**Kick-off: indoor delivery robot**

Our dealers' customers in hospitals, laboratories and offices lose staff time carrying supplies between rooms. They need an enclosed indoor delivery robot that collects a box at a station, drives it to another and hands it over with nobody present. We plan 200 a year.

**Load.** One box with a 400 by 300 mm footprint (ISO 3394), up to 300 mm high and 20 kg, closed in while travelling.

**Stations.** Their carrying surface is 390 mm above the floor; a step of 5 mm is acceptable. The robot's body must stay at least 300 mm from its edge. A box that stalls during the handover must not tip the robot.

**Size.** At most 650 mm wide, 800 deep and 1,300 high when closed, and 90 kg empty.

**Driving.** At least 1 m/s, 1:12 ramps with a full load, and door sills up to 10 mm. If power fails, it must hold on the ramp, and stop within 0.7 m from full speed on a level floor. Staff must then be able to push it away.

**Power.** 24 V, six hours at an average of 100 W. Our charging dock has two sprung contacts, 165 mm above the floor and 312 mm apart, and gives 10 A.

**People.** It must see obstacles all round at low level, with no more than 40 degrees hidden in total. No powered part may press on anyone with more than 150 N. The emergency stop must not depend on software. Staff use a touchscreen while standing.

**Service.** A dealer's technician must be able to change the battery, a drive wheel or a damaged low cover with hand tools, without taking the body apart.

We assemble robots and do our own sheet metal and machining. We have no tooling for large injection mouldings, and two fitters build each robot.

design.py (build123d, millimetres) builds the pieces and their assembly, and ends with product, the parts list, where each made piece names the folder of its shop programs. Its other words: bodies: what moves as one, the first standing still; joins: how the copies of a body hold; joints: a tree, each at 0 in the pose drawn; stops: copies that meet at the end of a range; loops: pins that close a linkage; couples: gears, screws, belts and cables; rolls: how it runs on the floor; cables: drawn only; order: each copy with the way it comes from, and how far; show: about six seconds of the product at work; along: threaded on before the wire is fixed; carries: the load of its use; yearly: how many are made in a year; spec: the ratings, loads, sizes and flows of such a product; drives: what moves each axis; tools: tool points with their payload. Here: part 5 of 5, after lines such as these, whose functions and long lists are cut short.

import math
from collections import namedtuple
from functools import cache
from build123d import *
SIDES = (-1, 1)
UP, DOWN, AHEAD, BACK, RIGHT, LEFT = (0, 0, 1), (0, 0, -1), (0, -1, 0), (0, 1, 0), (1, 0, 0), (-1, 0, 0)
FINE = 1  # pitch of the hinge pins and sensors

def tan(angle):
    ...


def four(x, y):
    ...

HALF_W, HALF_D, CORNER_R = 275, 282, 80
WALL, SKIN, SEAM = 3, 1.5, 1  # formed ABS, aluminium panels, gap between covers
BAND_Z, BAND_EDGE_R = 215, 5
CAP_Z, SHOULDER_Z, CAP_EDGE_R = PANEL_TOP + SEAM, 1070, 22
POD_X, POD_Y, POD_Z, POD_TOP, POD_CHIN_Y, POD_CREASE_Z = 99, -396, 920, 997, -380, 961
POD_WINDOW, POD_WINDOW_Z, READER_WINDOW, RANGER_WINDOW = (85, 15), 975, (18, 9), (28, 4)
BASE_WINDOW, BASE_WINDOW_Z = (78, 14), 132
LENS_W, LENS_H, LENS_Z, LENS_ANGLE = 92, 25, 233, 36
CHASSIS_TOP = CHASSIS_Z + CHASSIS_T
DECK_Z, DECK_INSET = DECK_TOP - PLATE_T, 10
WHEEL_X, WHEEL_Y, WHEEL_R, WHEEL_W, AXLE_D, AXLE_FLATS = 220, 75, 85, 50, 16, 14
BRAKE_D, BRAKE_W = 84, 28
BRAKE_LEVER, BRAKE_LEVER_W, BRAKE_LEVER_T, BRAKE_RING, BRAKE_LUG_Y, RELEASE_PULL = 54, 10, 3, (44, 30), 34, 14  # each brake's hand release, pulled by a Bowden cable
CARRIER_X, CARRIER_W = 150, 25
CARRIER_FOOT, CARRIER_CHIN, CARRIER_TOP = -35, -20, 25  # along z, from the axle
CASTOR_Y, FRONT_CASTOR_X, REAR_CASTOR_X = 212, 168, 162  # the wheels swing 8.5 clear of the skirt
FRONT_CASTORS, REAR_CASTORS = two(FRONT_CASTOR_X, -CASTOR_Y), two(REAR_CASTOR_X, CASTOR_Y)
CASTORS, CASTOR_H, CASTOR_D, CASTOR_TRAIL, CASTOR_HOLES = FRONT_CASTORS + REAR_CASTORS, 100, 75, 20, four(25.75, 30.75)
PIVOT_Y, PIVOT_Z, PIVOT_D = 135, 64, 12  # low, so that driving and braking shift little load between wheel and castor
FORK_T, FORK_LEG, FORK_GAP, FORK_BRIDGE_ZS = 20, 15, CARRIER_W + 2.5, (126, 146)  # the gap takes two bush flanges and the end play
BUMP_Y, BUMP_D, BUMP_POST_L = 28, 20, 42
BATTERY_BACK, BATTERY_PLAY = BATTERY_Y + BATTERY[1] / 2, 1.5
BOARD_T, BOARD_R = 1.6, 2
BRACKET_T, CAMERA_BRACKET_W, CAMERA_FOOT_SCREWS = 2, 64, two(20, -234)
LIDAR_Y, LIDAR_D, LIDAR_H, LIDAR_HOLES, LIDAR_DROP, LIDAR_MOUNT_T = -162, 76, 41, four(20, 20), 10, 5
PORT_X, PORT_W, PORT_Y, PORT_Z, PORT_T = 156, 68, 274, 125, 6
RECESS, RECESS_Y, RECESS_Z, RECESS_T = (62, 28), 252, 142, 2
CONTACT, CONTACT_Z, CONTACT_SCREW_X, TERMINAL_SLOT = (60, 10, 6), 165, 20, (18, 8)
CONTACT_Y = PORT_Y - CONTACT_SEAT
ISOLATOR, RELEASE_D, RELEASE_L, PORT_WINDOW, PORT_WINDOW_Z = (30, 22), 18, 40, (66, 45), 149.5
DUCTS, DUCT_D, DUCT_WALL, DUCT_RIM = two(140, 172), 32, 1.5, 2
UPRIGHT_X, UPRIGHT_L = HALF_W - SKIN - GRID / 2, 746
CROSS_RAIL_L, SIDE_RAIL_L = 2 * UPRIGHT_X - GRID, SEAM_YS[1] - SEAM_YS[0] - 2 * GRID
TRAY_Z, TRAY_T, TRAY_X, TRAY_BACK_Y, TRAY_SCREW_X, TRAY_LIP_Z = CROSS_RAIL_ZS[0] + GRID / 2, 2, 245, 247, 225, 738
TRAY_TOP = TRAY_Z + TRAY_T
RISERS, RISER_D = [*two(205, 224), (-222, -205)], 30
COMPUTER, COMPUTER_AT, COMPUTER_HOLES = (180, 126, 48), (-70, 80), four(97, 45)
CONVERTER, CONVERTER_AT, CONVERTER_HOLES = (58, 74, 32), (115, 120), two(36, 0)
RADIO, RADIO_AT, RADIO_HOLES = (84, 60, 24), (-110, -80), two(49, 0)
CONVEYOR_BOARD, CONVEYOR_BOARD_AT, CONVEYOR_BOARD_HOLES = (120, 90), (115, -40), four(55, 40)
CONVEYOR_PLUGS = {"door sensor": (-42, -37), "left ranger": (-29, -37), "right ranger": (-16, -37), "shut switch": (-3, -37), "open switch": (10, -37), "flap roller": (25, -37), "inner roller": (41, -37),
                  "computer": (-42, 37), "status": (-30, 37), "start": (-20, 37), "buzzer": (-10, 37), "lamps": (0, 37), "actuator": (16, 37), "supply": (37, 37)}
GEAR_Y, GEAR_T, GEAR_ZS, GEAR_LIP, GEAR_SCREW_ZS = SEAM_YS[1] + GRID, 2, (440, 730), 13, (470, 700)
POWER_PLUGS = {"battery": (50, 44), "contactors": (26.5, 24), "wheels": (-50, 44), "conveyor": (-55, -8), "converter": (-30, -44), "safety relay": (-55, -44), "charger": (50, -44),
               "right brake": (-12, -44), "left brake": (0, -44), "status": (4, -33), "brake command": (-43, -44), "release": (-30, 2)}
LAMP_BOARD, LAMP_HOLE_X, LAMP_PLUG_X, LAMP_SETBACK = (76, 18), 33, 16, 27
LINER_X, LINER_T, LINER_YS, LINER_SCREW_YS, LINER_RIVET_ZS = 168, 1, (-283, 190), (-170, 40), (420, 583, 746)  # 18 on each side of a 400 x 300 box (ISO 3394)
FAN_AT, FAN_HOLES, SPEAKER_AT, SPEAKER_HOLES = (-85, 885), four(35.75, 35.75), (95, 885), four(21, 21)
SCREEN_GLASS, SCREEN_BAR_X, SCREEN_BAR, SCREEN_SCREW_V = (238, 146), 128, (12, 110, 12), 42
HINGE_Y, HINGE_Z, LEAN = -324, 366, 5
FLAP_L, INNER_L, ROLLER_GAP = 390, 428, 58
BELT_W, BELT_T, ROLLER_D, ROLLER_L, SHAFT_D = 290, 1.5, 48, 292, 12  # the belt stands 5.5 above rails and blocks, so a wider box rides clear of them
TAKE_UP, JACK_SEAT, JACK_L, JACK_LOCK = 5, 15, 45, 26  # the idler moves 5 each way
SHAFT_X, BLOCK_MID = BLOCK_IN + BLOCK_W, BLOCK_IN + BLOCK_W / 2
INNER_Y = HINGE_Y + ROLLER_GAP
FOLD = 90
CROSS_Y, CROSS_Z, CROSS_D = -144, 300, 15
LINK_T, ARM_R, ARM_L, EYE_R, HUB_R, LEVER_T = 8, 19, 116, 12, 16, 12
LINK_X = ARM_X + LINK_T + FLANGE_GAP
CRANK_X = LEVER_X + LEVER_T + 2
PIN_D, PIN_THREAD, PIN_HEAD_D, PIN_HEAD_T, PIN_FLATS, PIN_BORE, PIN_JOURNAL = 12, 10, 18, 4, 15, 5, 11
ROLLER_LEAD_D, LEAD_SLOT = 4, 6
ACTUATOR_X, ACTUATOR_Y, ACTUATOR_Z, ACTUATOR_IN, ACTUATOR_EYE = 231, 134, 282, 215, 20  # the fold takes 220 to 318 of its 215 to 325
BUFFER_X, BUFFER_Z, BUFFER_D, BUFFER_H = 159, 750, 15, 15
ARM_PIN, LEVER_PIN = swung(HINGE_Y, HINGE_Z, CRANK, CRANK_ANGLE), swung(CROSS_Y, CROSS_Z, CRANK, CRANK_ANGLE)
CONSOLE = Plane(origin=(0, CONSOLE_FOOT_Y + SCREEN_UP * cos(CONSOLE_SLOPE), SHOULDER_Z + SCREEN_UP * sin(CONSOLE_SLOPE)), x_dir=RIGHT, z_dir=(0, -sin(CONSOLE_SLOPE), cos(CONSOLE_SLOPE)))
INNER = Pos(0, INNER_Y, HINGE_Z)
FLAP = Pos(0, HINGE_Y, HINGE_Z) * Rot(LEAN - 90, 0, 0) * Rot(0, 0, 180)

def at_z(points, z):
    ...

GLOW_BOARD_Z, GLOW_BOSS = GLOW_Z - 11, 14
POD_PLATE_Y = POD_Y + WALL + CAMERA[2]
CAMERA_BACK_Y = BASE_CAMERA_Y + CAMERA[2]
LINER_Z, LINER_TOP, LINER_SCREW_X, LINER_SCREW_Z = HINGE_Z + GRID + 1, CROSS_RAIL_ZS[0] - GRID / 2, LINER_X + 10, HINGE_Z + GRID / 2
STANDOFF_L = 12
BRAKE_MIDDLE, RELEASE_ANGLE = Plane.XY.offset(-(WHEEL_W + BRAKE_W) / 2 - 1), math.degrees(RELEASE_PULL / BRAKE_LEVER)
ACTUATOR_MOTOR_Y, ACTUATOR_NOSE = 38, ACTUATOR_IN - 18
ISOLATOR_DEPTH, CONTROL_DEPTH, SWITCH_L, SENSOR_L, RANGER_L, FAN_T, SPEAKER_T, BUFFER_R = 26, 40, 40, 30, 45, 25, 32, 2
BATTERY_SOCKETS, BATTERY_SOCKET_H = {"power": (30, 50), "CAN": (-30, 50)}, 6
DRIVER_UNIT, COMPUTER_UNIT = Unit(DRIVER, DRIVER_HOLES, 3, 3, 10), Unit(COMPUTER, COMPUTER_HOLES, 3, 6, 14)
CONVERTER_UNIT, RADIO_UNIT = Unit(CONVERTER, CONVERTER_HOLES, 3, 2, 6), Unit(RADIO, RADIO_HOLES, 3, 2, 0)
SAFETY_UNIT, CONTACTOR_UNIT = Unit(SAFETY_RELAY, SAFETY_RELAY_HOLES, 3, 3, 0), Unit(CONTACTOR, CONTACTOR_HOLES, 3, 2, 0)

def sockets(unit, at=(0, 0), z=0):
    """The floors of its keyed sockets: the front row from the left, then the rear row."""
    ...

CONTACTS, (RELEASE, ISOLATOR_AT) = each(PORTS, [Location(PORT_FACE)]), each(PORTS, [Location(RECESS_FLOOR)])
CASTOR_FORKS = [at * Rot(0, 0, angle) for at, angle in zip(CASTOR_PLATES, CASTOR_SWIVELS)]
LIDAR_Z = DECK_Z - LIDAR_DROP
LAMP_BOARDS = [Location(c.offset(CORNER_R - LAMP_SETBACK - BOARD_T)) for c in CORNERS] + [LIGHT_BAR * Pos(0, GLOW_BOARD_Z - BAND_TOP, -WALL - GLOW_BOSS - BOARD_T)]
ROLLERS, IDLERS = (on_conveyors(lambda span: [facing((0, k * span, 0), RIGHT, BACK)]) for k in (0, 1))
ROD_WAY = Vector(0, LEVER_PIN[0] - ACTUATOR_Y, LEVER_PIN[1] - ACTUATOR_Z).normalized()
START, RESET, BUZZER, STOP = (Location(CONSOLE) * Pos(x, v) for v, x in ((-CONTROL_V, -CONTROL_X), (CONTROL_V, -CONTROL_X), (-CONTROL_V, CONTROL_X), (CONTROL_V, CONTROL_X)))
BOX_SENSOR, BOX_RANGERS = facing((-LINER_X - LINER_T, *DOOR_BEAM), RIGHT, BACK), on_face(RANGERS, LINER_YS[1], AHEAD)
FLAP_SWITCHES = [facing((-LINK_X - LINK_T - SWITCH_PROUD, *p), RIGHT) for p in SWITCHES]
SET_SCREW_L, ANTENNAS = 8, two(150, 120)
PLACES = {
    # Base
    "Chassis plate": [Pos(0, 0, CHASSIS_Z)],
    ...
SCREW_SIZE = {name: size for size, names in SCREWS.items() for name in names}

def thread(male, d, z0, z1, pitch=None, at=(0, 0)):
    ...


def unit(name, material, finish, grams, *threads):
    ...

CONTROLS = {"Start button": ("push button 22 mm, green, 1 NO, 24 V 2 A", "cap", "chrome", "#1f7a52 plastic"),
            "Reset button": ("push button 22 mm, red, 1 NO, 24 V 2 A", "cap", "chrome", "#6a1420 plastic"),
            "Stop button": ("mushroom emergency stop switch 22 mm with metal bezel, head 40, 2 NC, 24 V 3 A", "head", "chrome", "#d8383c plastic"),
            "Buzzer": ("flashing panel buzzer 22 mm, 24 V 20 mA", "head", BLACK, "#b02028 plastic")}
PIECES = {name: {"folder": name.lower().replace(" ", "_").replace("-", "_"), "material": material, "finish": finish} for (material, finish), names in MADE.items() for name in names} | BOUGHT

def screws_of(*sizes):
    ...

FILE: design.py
for screw in screws_of("ISO7380 M3x10", "ISO7380 M4x10", "ISO10642 M3x6", "ISO10642 M4x8"):  # liquid thread lock would crack the plastic
    screw["bought"] += " with nylon patch"
for screw in screws_of("ISO4762 M5x45"):  # the idlers' shafts run far up the thread
    screw |= unit("fully threaded socket cap screw M5 x 45, 8.8", "alloy steel", "blackened steel", 8, thread(True, 5, 0, -JACK_L))
PIECES["Hinge pin"]["threads"] = [thread(True, PIN_THREAD, -2, 0.5 - LINK_T, FINE)]
PIECES["Hinge arm"]["threads"] = [thread(False, PIN_THREAD, 0, LINK_T, FINE)]


# ---- Choosing copies by where they stand
def anywhere(p):
    return True


def on_flap(p):
    return p.Y < HINGE_Y + ROLLER_GAP / 2


def inside(p):
    return not on_flap(p)


def low(p):
    return p.Z < BAND_Z


def high(p):
    return not low(p)


def on_tray(p):
    return p.Z > GEAR_ZS[1]


def on_plate(p):
    return not on_tray(p)


def near(x, y):
    return lambda p: math.hypot(p.X - x, p.Y - y) < 45


def side(s, also=anywhere):
    return lambda p: s * p.X > 0 and also(p)


def copies(*names, where=anywhere):
    return [f"{name}-{n}" for name in names for n, at in enumerate(PLACES[name], 1) if where(at.position)]


def paired(names, hosts, kind):
    """Joins each copy to the nearest copy of those hosts."""
    spots = {f"{host}-{n}": at.position for host in hosts for n, at in enumerate(PLACES[host], 1)}
    return [[f"{name}-{n}", min(spots, key=lambda c: (spots[c] - at.position).length), kind] for name in names for n, at in enumerate(PLACES[name], 1)]


HANDS = {-1: "left", 1: "right"}
CONVEYOR_FRAME = ("Tie bar", "Tie bolt", "Bed screw", "Drive block", "Take-up block", "Tongue screw", "Rail slot nut", "Motor roller core", "Idler shaft", "Bearing inner ring", "Jack screw", "Block set screw")
ROCKER = ("Wheel carrier", "Axle clamp", "Clamp screw", "Hub motor stator", "Wheel brake", "Pivot pin", "Pivot clip", "Pivot set screw", "Castor arm", "Castor arm screw", "Castor plate", "Rear castor screw")
BAYS = (("inner", inside), ("flap", on_flap))
BODIES = {
    "chassis": ["Chassis plate-1"],
    **{f"{hand} rocker": copies(*ROCKER, where=side(s, lambda p: p.Y > -CASTOR_Y / 2)) for s, hand in HANDS.items()},
    **{f"{hand} brake lever": copies("Brake lever", where=side(s)) for s, hand in HANDS.items()},
    "release knob": ["Brake release knob-1"],
    **{f"{hand} wheel": copies("Hub motor rotor", "Tyre", where=side(s)) for s, hand in HANDS.items()},
    **{f"castor {part} {n}": [f"Castor {part}-{n}"] for part in ("fork", "wheel") for n in range(1, len(CASTORS) + 1)},
    "flap": copies(*CONVEYOR_FRAME, where=on_flap) + copies("Flap rail", "Slot cover", "Flap bed", "Flap belt", "Arm packer", "Hinge arm", "Arm screw", "Arm washer", "Arm slot nut", "Hinge pin", "Cable bush", "Arm pin"),
    **{f"{bay} roller": copies("Motor roller shell", where=there) for bay, there in BAYS},
    **{f"{bay} idler": copies("Idler", "Idler cap", "Bearing outer ring", where=there) for bay, there in BAYS},
    "cross shaft": copies("Cross shaft", "Key", "Long key", "Lever", "Lever set screw", "Lever pin", "Crank pin", "Link clip"),
    **{f"{hand} link": copies("Link", "Link bush", where=side(s)) for s, hand in HANDS.items()},
    "actuator": ["Actuator housing-1"],
    "actuator rod": ["Actuator rod-1"],
}
JOINS = [
    *paired(["Pivot bush"], ["Pivot block"], "press"),
    *[[c, host, "press"] for host, there in (("Mounting plate-1", on_plate), ("Electronics tray-1", on_tray)) for c in copies("Board standoff", "Unit clinch nut", where=there)],
    ["Cable bush-1", "Hinge pin-1", "press"],
    ["Isolator-1", "Charging block-1", "snap"],
    *paired(["Riser grommet"], ["Electronics tray"], "snap"),
    ["Pod grommet-1", "Front cover-1", "snap"],
    ["Buzzer head-1", "Buzzer-1", "press"],  # one unit, sold assembled
    *paired(["Corner lens", "Light bar"], ["Lamp band"], "glue"),
    *paired(["Skirt lap"], ["Skirt"], "glue"),
    *paired(["Idler cap"], ["Idler"], "press"),
    *paired(["Bearing outer ring"], ["Idler cap"], "press"),
    *paired(["Hinge bush", "Shaft bush"], ["Hinge bracket"], "press"),
    *paired(["Link bush"], ["Link"], "press"),
    ["Battery pad-1", "Battery keeper-1", "glue"],
    ["Sensor plate-1", "Left liner-1", "glue"],
    ["Reflector-1", "Right liner-1", "glue"],
    *paired(["Box pad"], ["Rear liner"], "glue"),
    *paired(["Corner filler"], ["Front cover"], "glue"),
    *paired(["Code reader", "Range sensor"], ["Pod"], "glue"),
    *paired(["Clinch nut"], ["Rear cover"], "press"),
    *paired(["Cable duct"], ["Deck"], "glue"),
    *[[a, b, "press"] for insert, host in (("Tab insert", "Cap tab"), ("Small tab insert", "Small cap tab")) for a, b in zip(copies(insert), copies(host))],  # knurled and set with heat
    *paired(["Cap tab", "Small cap tab", "Screen bar", "Antenna"], ["Cap"], "glue"),
]


def hinge(name, on, moves, at, axis=RIGHT, **more):
    return {"name": name, "type": "hinge", "on": on, "moves": moves, "at": list(at), "axis": list(axis), **more}


def rocker_stop(face_z, buffer_z):
    """The rocker's angle at which that face of its nose meets the rounded rim of a buffer."""
    r = math.copysign(BUFFER_R, buffer_z - face_z)
    reach, height = PIVOT_Y - BUMP_Y + BUMP_D / 2 - BUFFER_R, buffer_z + r - PIVOT_Z
    return round(math.degrees(math.asin((face_z + r - PIVOT_Z) / math.hypot(reach, height)) - math.atan2(height, reach)), 1)


ROCK = [rocker_stop(WHEEL_R + CARRIER_TOP, DECK_Z - BUMP_POST_L - BUFFER_H), rocker_stop(WHEEL_R + CARRIER_CHIN, CHASSIS_TOP + BUFFER_H)]
CASTOR_HOSTS = ["chassis"] * len(FRONT_CASTORS) + [f"{hand} rocker" for hand in HANDS.values()]
BRAKE_X = WHEEL_X + BRAKE_MIDDLE.origin.Z
FLAP_OPEN = FOLD - LEAN
JOINTS = [
    *[hinge(f"{hand} suspension", "chassis", f"{hand} rocker", (s * CARRIER_X, PIVOT_Y, PIVOT_Z), range=ROCK) for s, hand in HANDS.items()],
    *[hinge(f"{hand} {part}", f"{hand} rocker", f"{hand} {part}", (s * x, WHEEL_Y, WHEEL_R)) for part, x in (("wheel", WHEEL_X), ("brake lever", BRAKE_X)) for s, hand in HANDS.items()],
    {"name": "brake release", "type": "slide", "on": "chassis", "moves": "release knob", "at": list(RELEASE.position), "axis": list(BACK), "range": [0, RELEASE_PULL], "holds_by": ["Brake release-1", "Brake release knob-1"]},
    *[hinge(f"castor swivel {n}", host, f"castor fork {n}", (*at, CASTOR_H), UP) for n, (host, at) in enumerate(zip(CASTOR_HOSTS, CASTORS), 1)],
    *[hinge(f"castor wheel {n}", f"castor fork {n}", f"castor wheel {n}", (at * Pos(0, -CASTOR_TRAIL, CASTOR_D / 2 - CASTOR_H)).position) for n, at in enumerate(CASTOR_FORKS, 1)],
    hinge("flap", "chassis", "flap", (0, HINGE_Y, HINGE_Z), range=[-LEAN, FLAP_OPEN]),
    hinge("cross shaft", "chassis", "cross shaft", (0, CROSS_Y, CROSS_Z)),
    *[hinge(f"{hand} link", "flap", f"{hand} link", (s * (LINK_X + LINK_T / 2), *ARM_PIN)) for s, hand in HANDS.items()],
    hinge("actuator swing", "chassis", "actuator", (ACTUATOR_X, ACTUATOR_Y, ACTUATOR_Z)),
    {"name": "actuator rod", "type": "slide", "on": "actuator", "moves": "actuator rod", "at": [ACTUATOR_X, *LEVER_PIN], "axis": list(ROD_WAY)},
    *[hinge(f"{bay} {part}", on, f"{bay} {part}", places[n].position) for n, (bay, on) in enumerate((("inner", "chassis"), ("flap", "flap"))) for part, places in (("roller", ROLLERS), ("idler", IDLERS))],
]
LOOPS = [
    *[{"between": [f"{hand} link", "cross shaft"], "at": [s * (LINK_X + LINK_T / 2), *LEVER_PIN], "axis": list(RIGHT)} for s, hand in HANDS.items()],
    {"between": ["actuator rod", "cross shaft"], "at": [ACTUATOR_X, *LEVER_PIN], "axis": list(RIGHT)},
]
COUPLES = [
    *[{"follows": f"{bay} idler", "drive": f"{bay} roller", "between": [f"Idler-{n}", f"Motor roller shell-{n}"], "belt": f"{bay.title()} belt-1"} for n, (bay, _) in enumerate(BAYS, 1)],
    *[{"follows": f"{hand} brake lever", "drive": "brake release", "ratio": RELEASE_ANGLE / RELEASE_PULL, "cable": True} for hand in HANDS.values()],
]
STOPS = [
    *[{"joint": f"{hand} suspension", "at": end, "between": [f"Wheel carrier-{n}", f"Bump buffer-{n + 2 * k}"]} for n, hand in enumerate(HANDS.values(), 1) for k, end in enumerate(ROCK)],
    *[{"joint": "brake release", "at": end, "between": ["Brake release knob-1", "Brake release-1"]} for end in (0, RELEASE_PULL)],
    {"joint": "flap", "at": -LEAN, "between": ["Take-up block-3", "Buffer-2"]},
    {"joint": "flap", "at": FLAP_OPEN, "between": ["Lever-1", "Flap stop-1"]},
]
DRIVES = [
    # The motors' own ratings; their drivers hold wheels and belts to the rated torque, so that they press on nobody with more than 150 N
    *[{"joint": f"{hand} wheel", "by": [f"Hub motor stator-{n}", f"Hub motor rotor-{n}"], "rated": 6, "peak": 15, "speed": 810, "brake": True} for n, hand in enumerate(HANDS.values(), 1)],
    # 1000 N on the crank gives 43 N m upright, 70 midway and 53 level; the least is listed. The screw locks itself, in place of a brake
    # To spare hands, a resistor on the conveyor board holds it to 1.3 A, about 390 N: 17 N m as the flap shuts (42 N at its tip), and 21 when level, where its weight asks 12
    {"joint": "flap", "by": ["Actuator housing-1", "Actuator rod-1"], "rated": 43, "peak": 43, "speed": 18, "brake": True},
    *[{"joint": f"{bay} roller", "by": [f"Motor roller core-{n}", f"Motor roller shell-{n}"], "rated": 2.4, "peak": 4.8, "speed": 475} for n, (bay, _) in enumerate(BAYS, 1)],
]


# ---- Order of assembly
def put(names, way, travel, where=anywhere, lift=0):
    chosen = [c for name in names.split(", ") for c in ([name] if name[0] == "@" else copies(name, where=where))]
    if lift:  # it comes in level and is then set down
        return [{"put": chosen, "path": [[0, 0, lift], [travel * v for v in way]]}]
    return [{"put": chosen, "from": [round(v, 4) for v in way], "travel": travel}]


def fit(name, where=anywhere, travel=None, sense=1):
    """Fasteners go in along their own axes, one step for each direction."""
    travel = travel or float(SCREW_SIZE[name].split("x")[1]) + 4
    ways = {}
    for n, at in enumerate(PLACES[name], 1):
        if where(at.position):
            ways.setdefault(tuple(round(sense * v, 4) + 0 for v in at.z_axis.direction), []).append(f"{name}-{n}")
    return [{"put": chosen, "from": list(way), "travel": travel} for way, chosen in ways.items()]


def group(name, first, *steps):
    return [{"group": name, "steps": [{"put": first}, *[step for some in steps for step in some]]}]


def built(name, way, travel, first, *steps, lift=0):
    """A group, built on the bench and then put in."""
    return group(name, first, *steps) + put(f"@{name}", way, travel, lift=lift)


def conveyor(bay, there, frame):
    """One side first; the belt slides on from the other."""
    along, left, right = (frame * Pos(0, 1, 0)).position - frame.position, side(-1, there), side(1, there)
    rail, bed, belt = (f"{bay.title()} {part}" for part in ("rail", "bed", "belt"))
    nuts = "Rail slot nut, Arm slot nut, Slot cover" if there is on_flap else "Rail slot nut"
    return [
        put(nuts, along, INNER_L, left),
        put("Tie bar", RIGHT, 20, there), fit("Tie bolt", left),
        put(bed, frame.z_axis.direction, 30), fit("Bed screw", there),
        put("Drive block, Take-up block", LEFT, 30, left), fit("Tongue screw", left),
        put("Motor roller core, Motor roller shell", RIGHT, 30, there),
        built(f"{bay} idler", RIGHT, 30, copies("Idler", where=there),
              fit("Idler cap", there, 15), put("Bearing inner ring, Bearing outer ring", LEFT, 12, left), put("Idler shaft", RIGHT, 2 * SHAFT_X, there), put("Bearing inner ring, Bearing outer ring", RIGHT, 40, right)),
        put(belt, RIGHT, 2 * SHAFT_X),
        built(f"{bay} right rail", RIGHT, 20, copies(rail, where=right), put(nuts, along, INNER_L, right)), fit("Tie bolt", right),
        put("Drive block, Take-up block", RIGHT, 30, right), fit("Tongue screw", right),
        fit("Jack screw", there), fit("Block set screw", there, 20)]


def castor(at):
    return put("Castor plate, Castor fork, Castor wheel", DOWN, 10, near(*at))


def rocker(s, hand, at):
    """Built on the bench with its pivot block, whose bushes are pressed in from between the legs. The set screw makes the pin turn in the bushes."""
    bushes = [{"put": [f"Pivot bush-{n}"], "path": [list(place.z_axis.direction * (FORK_LEG + 2)), [0, -40, 0]]} for n, place in enumerate(PLACES["Pivot bush"], 1) if side(s)(place.position)]
    return built(f"{hand} rocker", UP, 160, copies("Wheel carrier", where=side(s)),
                 put("Castor arm", UP, 20, side(s)), fit("Castor arm screw", side(s)), castor(at), fit("Rear castor screw", side(s)),
                 built(f"{hand} pivot", UP, 100, copies("Pivot block", where=side(s)), bushes),
                 fit("Pivot pin", side(s), 70), put("Pivot clip", UP, 20, side(s)), fit("Pivot set screw", side(s)))


def port(s, block, *steps):
    return built(block.lower(), DOWN, 60, [f"{block}-1"], put("Charging contact", BACK, 10, side(s)), fit("Contact screw", side(s), 50), fit("Terminal screw", side(s), 50), *steps)


def from_behind(name, aside):
    """It comes in from the rear, so far beside its place."""
    return [{"put": [f"@{name}"], "path": [[aside, 0, 0], [0, 600, 0]]}]


# The base is built on trestles. Skirt and lamp band slide on level, so they also come off the finished robot: a 2.5 mm L-key (ISO 2936, 20.5 high) reaches their screws in the slit
ORDER = [
    {"put": ["Chassis plate-1"]},
    *put("Spacer, Hatch post", UP, 150), *fit("Bump buffer", lambda p: p.Z < WHEEL_R, 12),
    *[step for (s, hand), at in zip(HANDS.items(), REAR_CASTORS) for step in rocker(s, hand, at)], *put("Rear foot", DOWN, 40), *fit("Chassis screw"),
    *put("Battery tray", UP, 150), *put("Battery strap", UP, 150), *fit("Strap screw"),
    *built("lower camera", UP, 150, ["Camera bracket-1"], put("Depth camera", AHEAD, 10, low), fit("Camera screw", low)), *fit("Camera bracket screw"),
    *built("deck", UP, 200, ["Deck-1"],
           put("Slit post, Cable duct", UP, 10), fit("Post screw", low), put("Bump post", DOWN, 10), fit("Hanger screw"), fit("Bump buffer", lambda p: p.Z > WHEEL_R, 12),
           *[built(f"front castor {n}", DOWN, 20, [f"Castor stool-{n}"], castor(at), fit("Castor screw", near(*at)), fit("Castor nut", near(*at), 12)) for n, at in enumerate(FRONT_CASTORS, 1)],
           port(-1, "Release block", put("Brake release, Brake release knob", BACK, 70), fit("Brake release nut", travel=40)), port(1, "Charging block", put("Isolator", BACK, 55)), fit("Charging block screw"),
           fit("Stool screw"), fit("Stool nut", travel=12), put("Lidar spacer", DOWN, 10),
           built("lidar", DOWN, 150, ["Lidar mount-1"], put("Lidar", UP, 10), fit("Lidar screw")), fit("Lidar mount screw")),
    *fit("Deck screw"),
    *[step for s in SIDES for step in put("Hub motor stator, Wheel brake, Brake lever, Hub motor rotor, Tyre", DOWN, 150, side(s))], *put("Axle clamp", DOWN, 50), *fit("Clamp screw", travel=60),
    *built("skirt", AHEAD, 560, ["Skirt-1"], put("Skirt lap", DOWN, 50)), *put("Rear skirt", BACK, 100), *fit("Skirt screw"),
    *built("cabinet", UP, 50, ["Cabinet floor-1"],
           *[built(f"{hand} bracket", UP, 10, copies("Hinge bracket", where=side(s)), fit("Shaft bush", side(s), 12)) for s, hand in HANDS.items()],
           fit("Bracket screw"), fit("Flap switch", travel=12), fit("Switch nut", travel=36),
           put("Cross shaft", RIGHT, 440), fit("Key", travel=8), fit("Long key", travel=8),
           *[put("Lever", (s, 0, 0), 40, side(s, lambda p: p.X < CRANK_X - 1)) for s in SIDES],
           *[put("Flap stop", (s, 0, 0), 15, side(s)) for s in SIDES], fit("Stop screw"),
           put("Lever", RIGHT, 25, lambda p: p.X > CRANK_X - 1), fit("Lever set screw"),
           put("Actuator lug", UP, 10), fit("Lug screw"),
           built("frame", UP, 150, ["Upright-1"],
                 put("Side rail", BACK, 10, side(-1)), put("Upright", BACK, 10, side(-1, lambda p: p.Y > 0)), put("Panel slot nut", DOWN, UPRIGHT_L, side(-1)), fit("Side rail bolt", side(-1)),
                 put("Cross rail", RIGHT, 10), put("Cross rail slot nut", RIGHT, CROSS_RAIL_L), put("Upright", RIGHT, 10, side(1)), put("Side rail", RIGHT, 30, side(1)),
                 put("Panel slot nut", DOWN, UPRIGHT_L, side(1)), fit("Side rail bolt", side(1)), fit("Cross rail bolt")),
           fit("Upright screw"), put("Band standoff", DOWN, 10),
           built("lamp band", AHEAD, 560, ["Lamp band-1"], fit("Corner lens", travel=12, sense=-1), fit("Light bar", travel=12, sense=-1), fit("Lamp board", travel=10, sense=-1), fit("Lamp screw")),
           put("Rear band", BACK, 100), fit("Band screw")),
    *fit("Post screw", lambda p: high(p) and p.Y < 0, UPRIGHT_L + 30), *fit("Post screw", lambda p: high(p) and p.Y > 0), *put("Apron", AHEAD, 100), *fit("Apron screw"),
    *put("Conveyor foot", UP, 100), *fit("Foot screw"),
    *built("inner conveyor", BACK, 600, copies("Inner rail", where=side(-1)), *conveyor("inner", inside, INNER), lift=25), *fit("Foot rail screw"),
    *built("tray", AHEAD, 600, ["Electronics tray-1"],
           put("Board standoff, Unit clinch nut", DOWN, 15, on_tray), put("Riser grommet", UP, 10), put("Computer, Converter, Radio, Conveyor board", UP, 20), fit("Unit screw", on_tray), fit("Board screw", on_tray),
           fit("Buffer", travel=12), fit("Buffer nut", travel=12), lift=5), *fit("Tray screw"),
    *group("left liner", ["Left liner-1"], put("Sensor plate", LEFT, 10), fit("Box sensor", travel=35), fit("Sensor nut", travel=32)), *from_behind("left liner", -6),
    *group("right liner", ["Right liner-1"], put("Reflector", RIGHT, 10)), *from_behind("right liner", 6),
    *fit("Liner screw", lambda p: p.Z < LINER_Z), {"put": copies("Liner screw", where=lambda p: p.Z > LINER_Z), "path": [[0, 0, -60], [0, -400, 0]]},
    *built("flap", AHEAD, 150, copies("Flap rail", where=side(-1)), *conveyor("flap", on_flap, FLAP),
           *[put(name, (s, 0, 0), 10, side(s)) for s in SIDES for name in ("Arm packer", "Hinge arm")], fit("Arm washer", travel=5), fit("Arm screw")),
    *fit("Hinge bush", travel=12), *fit("Hinge pin", travel=22), *fit("Cable bush", travel=24),
    *[step for s, hand in HANDS.items() for step in (*group(f"{hand} link", copies("Link", where=side(s)), fit("Link bush", side(s), 12)), {"put": [f"@{hand} link"], "path": [[0, 0, 26], [s * 30, 0, 0], [0, -400, 0]]})],
    *fit("Arm pin", travel=25), *fit("Lever pin", travel=30),
    *put("Actuator housing, Actuator rod", UP, 60), *fit("Clevis pin", travel=35), *fit("Crank pin", travel=65), *put("Clevis clip, Link clip", UP, 15),
    *built("rear liner", BACK, 100, ["Rear liner-1"], put("Box pad", AHEAD, 10), fit("Box distance sensor", travel=50), fit("Distance sensor nut", travel=46)), *fit("Rivet", travel=8),
    *built("switchgear", BACK, 100, ["Mounting plate-1"],
           put("Board standoff, Unit clinch nut", AHEAD, 15, on_plate), put("Wheel driver, Safety relay, Contactor, Power board", BACK, 20), fit("Unit screw", on_plate), fit("Board screw", on_plate)),
    *fit("Mounting plate screw"),
    *built("rear cover", BACK, 120, ["Rear cover-1"], fit("Clinch nut", travel=10)),
    *[step for s in SIDES for step in put("Side panel", (s, 0, 0), 20, side(s))],
    *built("front cover", AHEAD, 260, ["Front cover-1"],
           put("Corner filler", UP, 700), put("Pod grommet", AHEAD, 10),
           put("Door bracket", AHEAD, 20), fit("Door bracket screw"),
           built("pod", AHEAD, 20, ["Pod-1"], fit("Code reader", travel=8, sense=-1), fit("Range sensor", travel=8, sense=-1),
                 built("upper camera", BACK, 50, ["Pod plate-1"], put("Depth camera", AHEAD, 10, high), fit("Camera screw", high)), fit("Pod plate screw")),
           fit("Pod screw")),
    *fit("Panel screw"), *put("Door", AHEAD, 100), *fit("Door screw"),
    *[step for tab, insert in (("Cap tab", "Tab insert"), ("Small cap tab", "Small tab insert")) for n, at in enumerate(PLACES[tab], 1)
      for step in built(f"{tab.lower()} {n}", UP, 60, [f"{tab}-{n}"], [{"put": [f"{insert}-{n}"], "from": list(at.z_axis.direction), "travel": 8}])],
    *fit("Tab screw"), *fit("Small tab screw"),
    *built("cap", UP, 60, ["Cap-1"],
           put("Screen bar", -CONSOLE.z_dir, 20), put("Screen", -CONSOLE.z_dir, 30), fit("Screen screw"),
           *[put(f"{name}, {name} {top}", CONSOLE.z_dir, 45) for name, (_, top, _, _) in CONTROLS.items()], put("Control plate", -CONSOLE.z_dir, 42), fit("Control nut", travel=42), put("Antenna", DOWN, 70)),
    *built("service panel", BACK, 50, ["Service panel-1"], put("Fan, Speaker", AHEAD, 10), fit("Fan screw"), fit("Speaker screw"), fit("Fan nut", travel=12), fit("Speaker nut", travel=10)),
    *fit("Service panel screw"),
    *put("Battery", BACK, 320),
    *built("battery hatch", BACK, 100, ["Battery hatch-1"], put("Battery keeper", AHEAD, 10), fit("Keeper screw"), put("Battery pad", AHEAD, 10)),
    *fit("Battery hatch screw"),
]


# ---- Harness
# It is tied to the frame every 150 mm and before each plug; ties, plugs and lugs are left out
def lead(d, colour, *stations, bend=3.4):
    """Straight runs between the stations, joined by round bends of so many diameters. A station (x, y, z, body) rides on that body."""
    points, bodies = [Vector(tuple(s)[:3]) for s in stations], [(*s, "chassis")[3] for s in stations]
    runs = [(b - a).normalized() for a, b in zip(points, points[1:])]
    through = [(bodies[0], points[0], runs[0])]
    for corner, body, before, after in zip(points[1:], bodies[1:], runs, runs[1:]):
        leg = bend * d * tan(before.get_angle(after) / 2)
        through += [(body, corner - before * leg, before), (body, corner + after * leg, after)]
    through.append((bodies[-1], points[-1], runs[-1]))
    return {"d": d, "finish": f"{colour} rubber", "through": [[body, [round(v, 2) for v in p], [round(v, 4) for v in way]] for body, p, way in through]}


def rising(plug, z):
    """Straight up out of a socket."""
    return plug, (plug[0], plug[1], z)


def falling(plug, z):
    return rising(plug, z)[::-1]


def leaving(at, start, end, x=0):
    """Along a piece's own z."""
    return tuple((at * Pos(x, 0, z)).position for z in (start, end))


def climbing(n, u, v, z_from, z_to):
    """Up through a grommet of the tray, so far off its middle."""
    return [(RISERS[n][0] + u, RISERS[n][1] + v, z) for z in (z_from, z_to)]


def trunk(n, u, v, z_from, z_to):
    """Up through a duct across the slit, so far off its middle."""
    return [(DUCTS[n][0] + u, DUCTS[n][1] + v, z) for z in (z_from, z_to)]


def outward(plug, y, aside=0):
    """Straight back out of a socket on the mounting plate."""
    return (plug[0] + aside, plug[1], plug[2]), (plug[0] + aside, y, plug[2])


def inward(plug, y, aside=0):
    return outward(plug, y, aside)[::-1]


def named(names, at, points):
    return {name: tuple((at * Pos(p)).position) for name, p in zip(names, points)}


POWER = named(POWER_PLUGS, PLACES["Power board"][0], at_z(POWER_PLUGS.values(), BOARD_T))
SAFETY = named(("supply", "contactor 1", "contactor 2", "stop", "reset"), PLACES["Safety relay"][0], sockets(SAFETY_UNIT))
FIRST, SECOND = (named(("lower", "coil", "upper"), at, sockets(CONTACTOR_UNIT)) for at in PLACES["Contactor"])
CONTROL = {name: (CONVEYOR_BOARD_AT[0] + x, CONVEYOR_BOARD_AT[1] + y, TRAY_Z + STANDOFF_L + BOARD_T) for name, (x, y) in CONVEYOR_PLUGS.items()}
DRIVE = named(("right", "left", "battery", "supply", "brake", "CAN"), PLACES["Wheel driver"][0], sockets(DRIVER_UNIT))
PC = dict(zip(("radio", "ranger", "camera", "reader", "screen", "board", "base camera", "lidar", "CAN", "fan", "speaker", "supply"), sockets(COMPUTER_UNIT, COMPUTER_AT, TRAY_TOP)))
TWELVE = dict(zip(("radio", "screen", "computer", "supply"), sockets(CONVERTER_UNIT, CONVERTER_AT, TRAY_TOP)))
ROUTER = dict(zip(("network", "supply", "left", "right"), sockets(RADIO_UNIT, RADIO_AT, TRAY_TOP)))

PACK = {name: (x, BATTERY_BACK + BATTERY_SOCKET_H, CHASSIS_TOP + SKIN + z) for name, (x, z) in BATTERY_SOCKETS.items()}
TABS = named(("board", "battery", "contact", "charger"), ISOLATOR_AT, at_z(four(6, 5), -ISOLATOR_DEPTH))
POLE, SMALL_POLE, TERMINAL = 3.6, 2.5, 6  # half the pitch of an XT60 plug, an XT30 plug and the contactors' screw terminals
AXLE_END, LUG_Y, RELEASE_END, LEVER_Z = CARRIER_X - CARRIER_W / 2 - 2, CONTACT_Y - 1.7, RECESS_Y - RELEASE_L, WHEEL_R + BRAKE_LEVER
SCREEN_BACK, ACTUATOR_CASE = Location(CONSOLE.offset(-WALL - SCREEN_BAR[2] - BRACKET_T)), PLACES["Actuator housing"][0] * Pos(0, ACTUATOR_MOTOR_Y)
READER, RANGER = PLACES["Code reader"][0], PLACES["Range sensor"][0]
CABLES = [
    # The battery's two plugs lie right behind the hatch; unplugged, their leads swing out past the hatch posts
    lead(5, "red", *outward(PACK["power"], 262, POLE), (92, 243, 112), (112, 240, 128), (112, 204, 137), *inward(TABS["battery"], 204)),
    lead(5, "red", *outward(TABS["board"], 200), *trunk(1, 7, 7, 137, 276), (60, 262, 276), (26, 262, 400), *inward(POWER["battery"], 262, -POLE)),
    lead(5, "black", *outward(PACK["power"], 268, -POLE), (72, 256, 96), (100, 238, 104), (102, 190, 128), *trunk(1, 0, 4, 130, 287), (70, 262, 287), (34, 262, 400), *inward(POWER["battery"], 262, POLE)),
    lead(3.5, "red", (PORT_X, LUG_Y, CONTACT_Z), (PORT_X, 235, CONTACT_Z), (180, 225, CONTACT_Z), (180, 202, CONTACT_Z), *inward(TABS["contact"], 202)),
    lead(3.5, "red", *outward(TABS["charger"], 205), *trunk(1, -8, 4, 147, 294), (50, 244, 294), *inward(POWER["charger"], 244, SMALL_POLE)),
    lead(3.5, "black", (-PORT_X, LUG_Y, CONTACT_Z), (-PORT_X, 215, CONTACT_Z), *trunk(0, -4, 11, 160, 270), (-125, 205, 270), (40, 244, 302), *inward(POWER["charger"], 244, -SMALL_POLE)),
    lead(4, "blue", *outward(PACK["CAN"], 262), (-100, 240, 112), (-104, 190, 132), *trunk(0, 4, 10, 132, 284), (-124, 252, 284), *inward(DRIVE["battery"], 248)),
    lead(5, "red", *outward(POWER["contactors"], 270, -TERMINAL), *inward(FIRST["lower"], 270)),
    lead(5, "red", *outward(FIRST["upper"], 270), *inward(SECOND["upper"], 270)),
    lead(5, "red", *outward(SECOND["lower"], 270), *inward(POWER["contactors"], 270, TERMINAL)),
    lead(8, "black", *outward(POWER["wheels"], 250), (45, 250, 600), *inward(DRIVE["supply"], 256)),
    *[lead(7, "black", *[(s * x, WHEEL_Y, WHEEL_R, f"{hand} rocker") for x in (AXLE_END, 108)], (s * 108, 110, 140), (s * 108, 160, 142), *trunk(n, s * 5, -7, 160, 312), *way, *inward(DRIVE[hand], y))
      for n, ((s, hand), y, way) in enumerate(zip(HANDS.items(), (262, 272), ([(-85, 274, 320), (-85, 274, 440)], [(80, 272, 322), (-30, 272, 370)])))],
    *[lead(4, "black", *[(s * x, WHEEL_Y, 120, f"{hand} rocker") for x in (BRAKE_X - BRAKE_W / 2, CARRIER_X)], (s * CARRIER_X, 105, 158), (s * CARRIER_X, 150, 158), *trunk(n, s * 11, 0, 158, 326), *way, *inward(POWER[f"{hand} brake"], 234))
      for n, ((s, hand), way) in enumerate(zip(HANDS.items(), ([(-140, 225, 332), (85, 225, 350)], [(110, 234, 334)])))],
    lead(3, "grey", *outward(DRIVE["brake"], 242), (-30, 238, 505), (100, 233, 505), *inward(POWER["brake command"], 231)),
    lead(3, "grey", *outward((4 - PORT_X, RELEASE_END, RECESS_Z), 198), *trunk(0, -8, 9, RECESS_Z, 304), (-120, 205, 304), (160, 226, 312), (160, 226, 535), *inward(POWER["release"], 230)),
    # Two Bowden cables, from the brakes' levers to the knob
    *[lead(4, "black", (s * BRAKE_X, WHEEL_Y - BRAKE_LEVER_W / 2, LEVER_Z, f"{hand} brake lever"), (s * BRAKE_X, 5, LEVER_Z, f"{hand} rocker"), *way, (-187, 150, z),
           *[(-PORT_X - 3, y, RECESS_Z - s * 3, body) for y, body in ((192, "chassis"), (RELEASE_END, "release knob"))], bend=7)
      for (s, hand), z, way in zip(HANDS.items(), (168, 162), ([(-122, -45, LEVER_Z), (-122, -95, LEVER_Z), (-187, -95, 168)], [(-187, -10, 162)]))],
    lead(7, "grey", *outward(POWER["conveyor"], 252), (165, 250, 560), (185, 208, 600), *climbing(1, 0, -8, 650, 905), *falling(CONTROL["supply"], 905)),
    lead(6, "grey", *outward(POWER["converter"], 246), (170, 246, 505), *climbing(1, -8, -2, 580, 870), *falling(TWELVE["supply"], 870)),
    lead(3, "grey", *outward(POWER["status"], 238), (205, 238, 492), *climbing(1, 0, 1, 540, 928), *falling(CONTROL["status"], 928)),
    lead(4, "yellow", *outward(POWER["safety relay"], 256), (110, 256, 515), (0, 254, 530), (-20, 240, 600), *inward(SAFETY["supply"], 240)),
    *[lead(4, "yellow", *outward(SAFETY[f"contactor {n}"], y), (at["coil"][0] - 30, y, z), *inward(at["coil"], y)) for n, at, y, z in ((1, FIRST, 266, 625), (2, SECOND, 273, 660))],
    lead(5, "yellow", *outward(SAFETY["stop"], 240), (0, 240, 715), (170, 252, 720), *climbing(1, 1, 9, 720, 945), (175, -20, 945), *leaving(STOP, -110, -CONTROL_DEPTH)),
    lead(3, "yellow", *outward(SAFETY["reset"], 240), *climbing(0, 6, -3, 720, 950), (-175, -20, 950), *leaving(RESET, -110, -CONTROL_DEPTH)),
    lead(4, "blue", *outward(DRIVE["CAN"], 248), *climbing(0, 0, -7, 640, 880), *falling(PC["CAN"], 880)),
    lead(4, "black", (0, LIDAR_Y, LIDAR_Z), (0, LIDAR_Y, 145), (-100, -100, 168), (-100, 174, 160), *trunk(0, 9, 3, 160, 290), *climbing(0, 1, 7, 300, 895), *falling(PC["lidar"], 895)),
    lead(4, "black", (0, CAMERA_BACK_Y, BASE_WINDOW_Z), (0, -208, BASE_WINDOW_Z), (-98, -120, 128), (-98, 172, 122), *trunk(0, -6, 2, 124, 278), *climbing(0, -6, 1, 300, 910), *falling(PC["base camera"], 910)),
    lead(5, "black", (*leaving(ACTUATOR_CASE, 16, 0)[0], "actuator"), (*leaving(ACTUATOR_CASE, 16, -30)[1], "actuator"), *climbing(1, 8, -3, 400, 890), *falling(CONTROL["actuator"], 890)),
    lead(ROLLER_LEAD_D, "black", (-SHAFT_X, HINGE_Y, HINGE_Z, "flap"), (-215, HINGE_Y, HINGE_Z), (-213, -250, 405), *climbing(2, 7, -3, 490, 850), *falling(CONTROL["flap roller"], 850)),
    lead(ROLLER_LEAD_D, "black", (-SHAFT_X, INNER_Y, HINGE_Z), (-222, INNER_Y, HINGE_Z), *climbing(2, 0, -8, 440, 843), (120, -150, 843), *falling(CONTROL["inner roller"], 843)),
    *[lead(3, "black", *leaving(at, SWITCH_L, SWITCH_L + reach), (at.position.X + SWITCH_L + reach, y, at.position.Z), (x, y + 25, 290), *climbing(2, u, v, 520, z), *falling(CONTROL[plug], z))
      for at, plug, reach, x, y, u, v, z in zip(FLAP_SWITCHES, ("shut switch", "open switch"), (15, 25), (-228, -240), (-85, -75), (0, -7), (-1, -3), (858, 865))],
    lead(3, "black", *leaving(BOX_SENSOR, -SENSOR_L, -SENSOR_L - 36), (-236, -200, 520), *climbing(2, -8, 3, 600, 886), *falling(CONTROL["door sensor"], 886)),
    *[lead(3, "black", *leaving(at, -RANGER_L, -RANGER_L - reach), (-170, LINER_YS[1] + RANGER_L + reach, z), (-200 - u, 200, z), (-200 - u, 100, z + 20), *climbing(2, 7 - u, v, 640, top), *falling(CONTROL[f"{hand} ranger"], top))
      for at, hand, reach, z, u, v, top in zip(BOX_RANGERS, HANDS.values(), (29, 18), (416, 428), (0, 7), (5, 8), (872, 879))],
    *[lead(4, "white", *leaving(LAMP_BOARDS[n], 0, -35, -s * LAMP_PLUG_X), (s * 120, -212, GLOW_BOARD_Z), *leaving(LAMP_BOARDS[2], -35, 0, s * LAMP_PLUG_X)) for n, s in enumerate(SIDES)],
    lead(4, "white", *leaving(LAMP_BOARDS[1], 0, -35, LAMP_PLUG_X), (90, -170, LENS_Z), (-60, -150, LENS_Z), (-60, -110, LENS_Z), (70, -90, LENS_Z), (70, 150, LENS_Z), (70, 162, 266), (150, 228, 266), *climbing(1, -7, 6, 270, 920), *falling(CONTROL["lamps"], 920)),
    *[lead(3, "grey", *rising(CONTROL[plug], z), *leaving(at, -110, -CONTROL_DEPTH)) for plug, at, z in (("start", START, 935), ("buzzer", BUZZER, 940))],
    lead(4, "black", *rising(CONTROL["computer"], 880), *falling(PC["board"], 880)),
    lead(5, "red", *rising(TWELVE["computer"], 878), *falling(PC["supply"], 878)),
    lead(3.5, "red", *rising(TWELVE["radio"], 865), (30, -30, 865), *falling(ROUTER["supply"], 850)),
    lead(3.5, "red", *rising(TWELVE["screen"], 970), *leaving(SCREEN_BACK, -70, 0, 40)),
    lead(5, "black", *rising(PC["screen"], 970), *leaving(SCREEN_BACK, -70, 0, -20)),
    lead(4, "blue", *rising(PC["radio"], 880), (-160, -60, 880), *falling(ROUTER["network"], 860)),
    *[lead(2.5, "black", *rising(ROUTER[hand], 990), *falling((*at, SHOULDER_Z - WALL - 4), 1020)) for hand, at in zip(HANDS.values(), ANTENNAS)],
    lead(3, "black", *rising(PC["fan"], 900), (FAN_AT[0] + 65, 215, 900), (FAN_AT[0] + 65, HALF_D - FAN_T / 2, FAN_AT[1] - 25), (FAN_AT[0] + 40, HALF_D - FAN_T / 2, FAN_AT[1] - 25)),
    lead(3, "black", *rising(PC["speaker"], 895), *leaving(PLACES["Speaker"][0], SPEAKER_T + 30, SPEAKER_T)),
    lead(4, "black", *rising(PC["camera"], 915), (-60, -200, 925), (0, -300, POD_WINDOW_Z), (0, POD_PLATE_Y, POD_WINDOW_Z)),
    lead(2, "black", *rising(PC["reader"], 905), (-45, -200, 915), (4, -300, 969), (4, -358, 969), *leaving(READER, -28, -12, 4)),
    lead(1.5, "black", *rising(PC["ranger"], 925), (-75, -200, 935), (-4, -300, 969), (-4, -356, 969), *leaving(RANGER, -8, -3, -4)),
]

product = {
    "name": "Enclosed delivery robot with a fold-down belt conveyor",
    "yearly": 200,
    "pieces": PIECES,
    "bodies": BODIES,
    "joins": JOINS,
    "joints": JOINTS,
    "loops": LOOPS,
    "stops": STOPS,
    "couples": COUPLES,
    "rolls": {"along": list(AHEAD), "wheels": [[f"{hand} wheel", f"Tyre-{n}"] for n, hand in enumerate(HANDS.values(), 1)] + [[f"castor wheel {n}", f"Castor wheel-{n}"] for n in range(1, len(CASTORS) + 1)]},
    "drives": DRIVES,
    "tools": [{"on": "Inner bed-1", "at": [0, INNER_Y + INNER_L / 2, HINGE_Z + ROLLER_D / 2], "payload_kg": 20}],
    "carries": [{"on": ["Inner bed-1"], "newtons": 200}],
    # 25.6 V, 30 A: battery > isolator's first pole > power board, main fuse. The battery reports its charge and current by CAN, on the wheel driver's bus.
    # Charging, 10 A: rear contacts > isolator's second pole > 15 A fuse and ideal diode; switched off, the robot is dead on its dock too.
    # 24 V drives: main fuse > two contactors in series > PTC and 4.7 ohm precharge resistor, which a relay bridges once the capacitors are full:
    #   wheel driver (draws 16 A at rated power; held to 6 N m a wheel, and down a ramp to 0.8 m/s and 3 N m for driving, but still 6 for braking; CAN from the computer; ramps of 0.5 m/s2, 1.5 in a quick stop) > one lead to each hub motor, with phases, Hall sensors and encoder;
    #   7.5 A fuse > conveyor board > current-limited bridge to the actuator, supply and speed signal to each drum motor (1.3 A, held to 2.4 N m).
    #   Two suppressors on the power board clamp this rail when the contactors open while the wheels brake.
    # Stop: each contact of the button has its own channel of the safety relay. Two of its outputs hold the contactors, the third feeds both wheel brakes (0.7 A).
    #   It closes only when the reset button is pressed and both mirror contacts report open contactors.
    #   Its supply passes the run relay, which the conveyor board drops when the computer asks or falls silent, or the drives' rail isn't up within 0.5 s.
    # Brakes: a relay on the wheel driver's brake output lies in series, so they lift only once the driver holds the wheels, and close when it stands, trips or loses the bus.
    #   Closed, they give 141 N: 0.55 m from 1.2 m/s when laden, against 80 N on a 1:12 ramp.
    #   The knob at the rear pulls both off by cable, with no power; its switch then drops the run relay.
    # 24 V logic, 5 A fuse: safety relay, converter, conveyor board (two flap switches, door beam, two distance sensors, start button, stop, rail and dock status, buzzer, lamp boards in a chain; RS-232 to the computer).
    # 12 V, 10 A: converter > computer (which drives fan and speaker), screen, radio.
    # 5 V, USB from the computer: lidar, both depth cameras, code reader, range sensor.
    "cables": CABLES,
    "order": ORDER,
    "show": [
        {"move": {"roll": 300}, "seconds": 1.2},
        {"light": True, "seconds": 0.3},
        {"move": {"flap": FLAP_OPEN}, "seconds": 1.5},
        {"move": {"flap roller": -720, "inner roller": -720}, "seconds": 1.3, "steady": True},
        {"move": {"flap": 0}, "seconds": 1.3},
        {"move": {"roll": 0}, "seconds": 1},
    ],
    "spec": {"size": [2 * HALF_W, HALF_D - POD_Y, 1165], "grams": 70000, "volts": 24, "watts": 100, "run_hours": 6, "loads": [{"joint": "flap", "newton_metres": 70}]},
}
